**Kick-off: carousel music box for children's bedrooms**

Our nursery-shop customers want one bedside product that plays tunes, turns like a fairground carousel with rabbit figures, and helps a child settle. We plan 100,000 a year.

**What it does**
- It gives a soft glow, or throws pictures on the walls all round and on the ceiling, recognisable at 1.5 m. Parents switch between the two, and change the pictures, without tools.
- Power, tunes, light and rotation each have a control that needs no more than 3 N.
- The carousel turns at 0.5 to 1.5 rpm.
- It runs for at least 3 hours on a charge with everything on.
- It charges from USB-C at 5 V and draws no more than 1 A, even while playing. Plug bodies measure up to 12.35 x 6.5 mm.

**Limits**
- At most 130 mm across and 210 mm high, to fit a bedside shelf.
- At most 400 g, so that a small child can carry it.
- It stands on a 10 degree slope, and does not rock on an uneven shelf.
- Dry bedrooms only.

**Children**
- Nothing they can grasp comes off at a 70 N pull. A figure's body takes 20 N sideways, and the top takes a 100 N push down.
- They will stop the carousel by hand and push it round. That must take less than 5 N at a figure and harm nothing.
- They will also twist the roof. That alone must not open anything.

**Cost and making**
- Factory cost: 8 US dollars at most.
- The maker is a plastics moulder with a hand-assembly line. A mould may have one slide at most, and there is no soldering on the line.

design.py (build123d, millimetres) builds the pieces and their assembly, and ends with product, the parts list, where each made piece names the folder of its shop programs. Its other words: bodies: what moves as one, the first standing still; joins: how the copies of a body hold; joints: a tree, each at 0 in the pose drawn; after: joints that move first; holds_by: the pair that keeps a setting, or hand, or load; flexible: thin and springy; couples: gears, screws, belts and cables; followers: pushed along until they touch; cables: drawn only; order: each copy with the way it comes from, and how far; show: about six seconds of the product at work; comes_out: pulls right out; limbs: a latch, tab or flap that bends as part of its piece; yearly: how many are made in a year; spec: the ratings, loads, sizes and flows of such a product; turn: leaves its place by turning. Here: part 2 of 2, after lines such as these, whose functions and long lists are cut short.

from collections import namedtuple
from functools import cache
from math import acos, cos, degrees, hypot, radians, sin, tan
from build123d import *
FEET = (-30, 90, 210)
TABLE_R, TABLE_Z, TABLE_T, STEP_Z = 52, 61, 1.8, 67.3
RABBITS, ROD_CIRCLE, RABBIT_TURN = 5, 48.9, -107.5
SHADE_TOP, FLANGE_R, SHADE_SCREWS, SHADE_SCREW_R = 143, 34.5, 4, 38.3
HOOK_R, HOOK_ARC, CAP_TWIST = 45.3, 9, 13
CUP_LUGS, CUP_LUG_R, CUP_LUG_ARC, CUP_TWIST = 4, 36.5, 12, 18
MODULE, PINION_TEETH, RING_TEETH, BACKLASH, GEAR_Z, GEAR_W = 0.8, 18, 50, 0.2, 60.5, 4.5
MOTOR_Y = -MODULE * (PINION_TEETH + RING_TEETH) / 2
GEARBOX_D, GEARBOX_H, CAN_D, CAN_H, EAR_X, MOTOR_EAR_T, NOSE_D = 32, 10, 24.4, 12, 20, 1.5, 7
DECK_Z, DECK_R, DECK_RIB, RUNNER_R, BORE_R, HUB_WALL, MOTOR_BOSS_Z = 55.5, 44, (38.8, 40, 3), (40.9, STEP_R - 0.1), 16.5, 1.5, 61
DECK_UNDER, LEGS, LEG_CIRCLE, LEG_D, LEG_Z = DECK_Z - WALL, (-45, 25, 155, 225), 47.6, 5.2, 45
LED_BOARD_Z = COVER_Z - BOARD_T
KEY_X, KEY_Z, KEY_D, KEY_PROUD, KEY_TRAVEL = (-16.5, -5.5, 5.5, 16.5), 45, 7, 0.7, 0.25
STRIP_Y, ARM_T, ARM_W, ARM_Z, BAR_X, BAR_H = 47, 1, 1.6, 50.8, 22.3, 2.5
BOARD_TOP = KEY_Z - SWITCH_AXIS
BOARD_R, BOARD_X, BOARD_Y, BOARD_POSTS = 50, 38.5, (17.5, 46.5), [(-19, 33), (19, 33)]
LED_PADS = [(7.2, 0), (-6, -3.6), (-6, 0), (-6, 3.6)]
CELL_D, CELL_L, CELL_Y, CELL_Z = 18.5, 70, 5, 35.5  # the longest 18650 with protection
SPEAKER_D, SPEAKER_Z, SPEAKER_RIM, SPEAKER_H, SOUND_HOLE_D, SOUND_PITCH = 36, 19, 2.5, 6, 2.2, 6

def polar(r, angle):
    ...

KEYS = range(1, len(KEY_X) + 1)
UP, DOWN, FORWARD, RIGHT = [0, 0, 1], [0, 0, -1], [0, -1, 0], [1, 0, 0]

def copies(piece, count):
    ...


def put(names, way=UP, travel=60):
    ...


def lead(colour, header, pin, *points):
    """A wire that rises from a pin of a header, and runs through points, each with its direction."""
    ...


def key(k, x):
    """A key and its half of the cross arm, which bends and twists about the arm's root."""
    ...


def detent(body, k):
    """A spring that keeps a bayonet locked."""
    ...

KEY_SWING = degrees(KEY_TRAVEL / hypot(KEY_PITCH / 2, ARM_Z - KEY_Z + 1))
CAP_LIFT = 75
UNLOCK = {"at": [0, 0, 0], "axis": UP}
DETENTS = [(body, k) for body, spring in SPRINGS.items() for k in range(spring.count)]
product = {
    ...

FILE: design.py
    "joints": [
        {"name": "motor", "type": "hinge", "on": "base", "moves": "pinion", "at": [0, MOTOR_Y, DECK_Z], "axis": UP},
        {"name": "carousel", "type": "hinge", "on": "base", "moves": "carousel", "at": [0, 0, DECK_Z], "axis": UP},
        # the hand holds cap and cup only when they are lifted; their detents keep them locked
        {"name": "cap", "type": "turn-slide", "on": "carousel", "moves": "cap", "at": [0, 0, TABLE_Z], "axis": UP,
         "range": {"turn": [0, CAP_TWIST], "slide": [0, CAP_LIFT]}, "after": {"cap.turn": CAP_TWIST}, "comes_out": True, "holds_by": "hand"},
        {"name": "films", "type": "turn-slide", "on": "carousel", "moves": "films", "at": [0, 0, STEP_Z], "axis": UP,
         "range": {"turn": [0, CUP_TWIST], "slide": [0, 20]}, "after": {"films.turn": CUP_TWIST, "cap.turn": CAP_TWIST, "cap.slide": CAP_LIFT},
         "comes_out": True, "holds_by": "hand"},
        *[{"name": f"switch {k}", "type": "slide", "on": "base", "moves": f"plunger {k}", "at": [x, STRIP_Y, KEY_Z], "axis": [0, -1, 0],
           "range": [0, KEY_TRAVEL]} for k, x in zip(KEYS, KEY_X)]],
    # a key has no stop of its own: it goes on until its switch bottoms, up to 0.4 further than drawn
    "limbs": [*[key(k, x) for k, x in zip(KEYS, KEY_X)], *[detent(*which) for which in DETENTS]],
    "followers": [*[{"joint": f"switch {k}", "between": [f"Switch plunger-{k}", f"key {k}"], "toward": -1} for k in KEYS],
                  *[{"joint": f"{body} detent {k + 1}", "between": [f"{body} detent {k + 1}", "Shade-1" if body == "cap" else "Film cup-1"], "toward": -1}
                    for body, k in DETENTS]],
    "couples": [{"follows": "carousel", "drive": "motor", "ratio": -PINION_TEETH / RING_TEETH, "between": ["Turntable-1", "Pinion-1"]}],
    # all leads come soldered to their parts, and are plugged into the main board before the deck is screwed down
    "cables": [
        *[lead(colour, "cell", k, ((-CELL_L / 2 - 4, CELL_Y + 2 * k, CELL_Z + 9), DOWN), ((-CELL_L / 2, CELL_Y + 2 * k, CELL_Z + 4), RIGHT))
          for k, colour in enumerate(("red", "black", "white"))],
        *[lead(colour, "lamp", k, ((x / 2, y, DECK_Z), UP), ((x, y, LED_BOARD_Z), UP))
          for k, (colour, (x, y)) in enumerate(zip(("red", "yellow", "white", "blue"), LED_PADS))],
        *[lead(colour, "speaker", k, ((x, BOARD_Y[0] - 1.5, BOARD_TOP), DOWN), ((x, SPEAKER_D / 2 - 3, SPEAKER_Z + SPEAKER_RIM + 0.2), DOWN))
          for k, (colour, x) in enumerate((("red", 4), ("black", 7)))],
        *[lead(colour, "motor", k, ((12 + 2 * k, -7, DECK_UNDER - 6), [0, -1, -1]),
               ((x, MOTOR_Y + y, DECK_UNDER - GEARBOX_H - CAN_H / 2), [-x, -y, 0]))
          for k, (colour, (x, y)) in enumerate((("black", polar(CAN_D / 2, 60)), ("red", polar(CAN_D / 2, 45))))]],
    "order": [
        *[{"group": f"foot {k}", "steps": [{"put": [f"Foot-{k}"]}, put(f"Foot cover-{k}", [*polar(1, a - 90), 0], 10)]} for k, a in enumerate(FEET, 1)],
        {"put": ["Bowl-1"]}, *[put(f"@foot {k}", DOWN, 20) for k in (1, 2, 3)], put(copies("Foot screw", 3)), put("Speaker-1"), put("Cell-1"),
        *[{"group": f"clamp {k}", "steps": [{"put": [f"Cell clamp-{k}"]}, put(f"Cell pad-{k}", DOWN, 20)]} for k in (1, 2)],
        put("@clamp 1"), put("@clamp 2"), put(copies("Clamp screw", 4)),
        {"put": ["Button strip-1"], "path": [[0, -12, 0], [0, 0, 30]]},
        {"group": "controls", "steps": [{"put": ["Main board-1"]}, *[put([f"Switch-{k}", f"Switch plunger-{k}"], UP, 10) for k in KEYS]]},
        {"put": ["@controls"], "path": [[0, 0, 0.2], [0, -1, 0], [0, 0, 30]]}, put(copies("Board screw", 2)),
        {"group": "clutch", "steps": [{"put": ["Clutch hub-1"]}, put("Pinion-1", UP, 10)]},
        {"group": "drive", "steps": [{"put": ["Deck-1"]}, put(["Gearmotor-1", "Motor shaft-1"], DOWN, 30), put(copies("Motor screw", 2), DOWN, 30), put("@clutch")]},
        put("@drive"), put(copies("Deck screw", 4)), put("Bowl trim-1"), put("LED board-1"),
        *[{"group": f"rabbit {k}", "steps": [{"put": [f"Rod-{k}"]}, put(f"Rabbit-{k}", UP, 15)]} for k in range(1, RABBITS + 1)],
        {"group": "carousel", "steps": [{"put": ["Turntable-1"]}, *[put(f"@rabbit {k}") for k in range(1, RABBITS + 1)], put(copies("Rod clip", RABBITS), DOWN, 10)]},
        # hub, runner and teeth are greased
        put("@carousel"), put("LED cover-1"), put(copies("Cover screw", 4)),
        {"group": "films", "steps": [{"put": ["Film cup-1"]}, put("Top film-1", DOWN), put("Side film-1", DOWN)]},
        {**put("@films"), "turn": {**UNLOCK, "angle": CUP_TWIST}},
        {"group": "cap", "steps": [{"put": ["Canopy-1"]}, put("Finial-1"), put("Finial screw-1", DOWN), put("Canopy trim-1", DOWN),
                                   put("Shade-1", DOWN), put(copies("Shade screw", SHADE_SCREWS), DOWN, 100)]},
        {**put("@cap", UP, 80), "turn": {**UNLOCK, "angle": CAP_TWIST}}],
    "show": [{"move": {"key 1": KEY_SWING}, "seconds": 0.3}, {"move": {"key 1": 0}, "light": True, "seconds": 0.3},
             {"move": {"motor": 600}, "seconds": 2.7, "steady": True}, {"move": {"cap.turn": CAP_TWIST}, "seconds": 0.4},
             {"move": {"cap.slide": CAP_LIFT}, "seconds": 0.8}, {"move": {"motor": 1000}, "seconds": 1.8, "steady": True}],
    "spec": {"size": [118, 118, 190], "volts": 5, "watts": 2.7, "run_hours": 4,
             "loads": [{"on": "Rabbit-1", "newtons": 70, "way": UP}, {"on": "Rabbit-1", "newtons": 20, "way": FORWARD},
                       {"on": "Finial-1", "newtons": 70, "way": UP}, {"on": "Finial-1", "newtons": 100, "way": DOWN}],
             "work": [{"drive": "motor", "by": "motor", "out": "carousel", "travel": 360 * PINION_TEETH / RING_TEETH, "newtons": 20, "rated": 100}]},
}
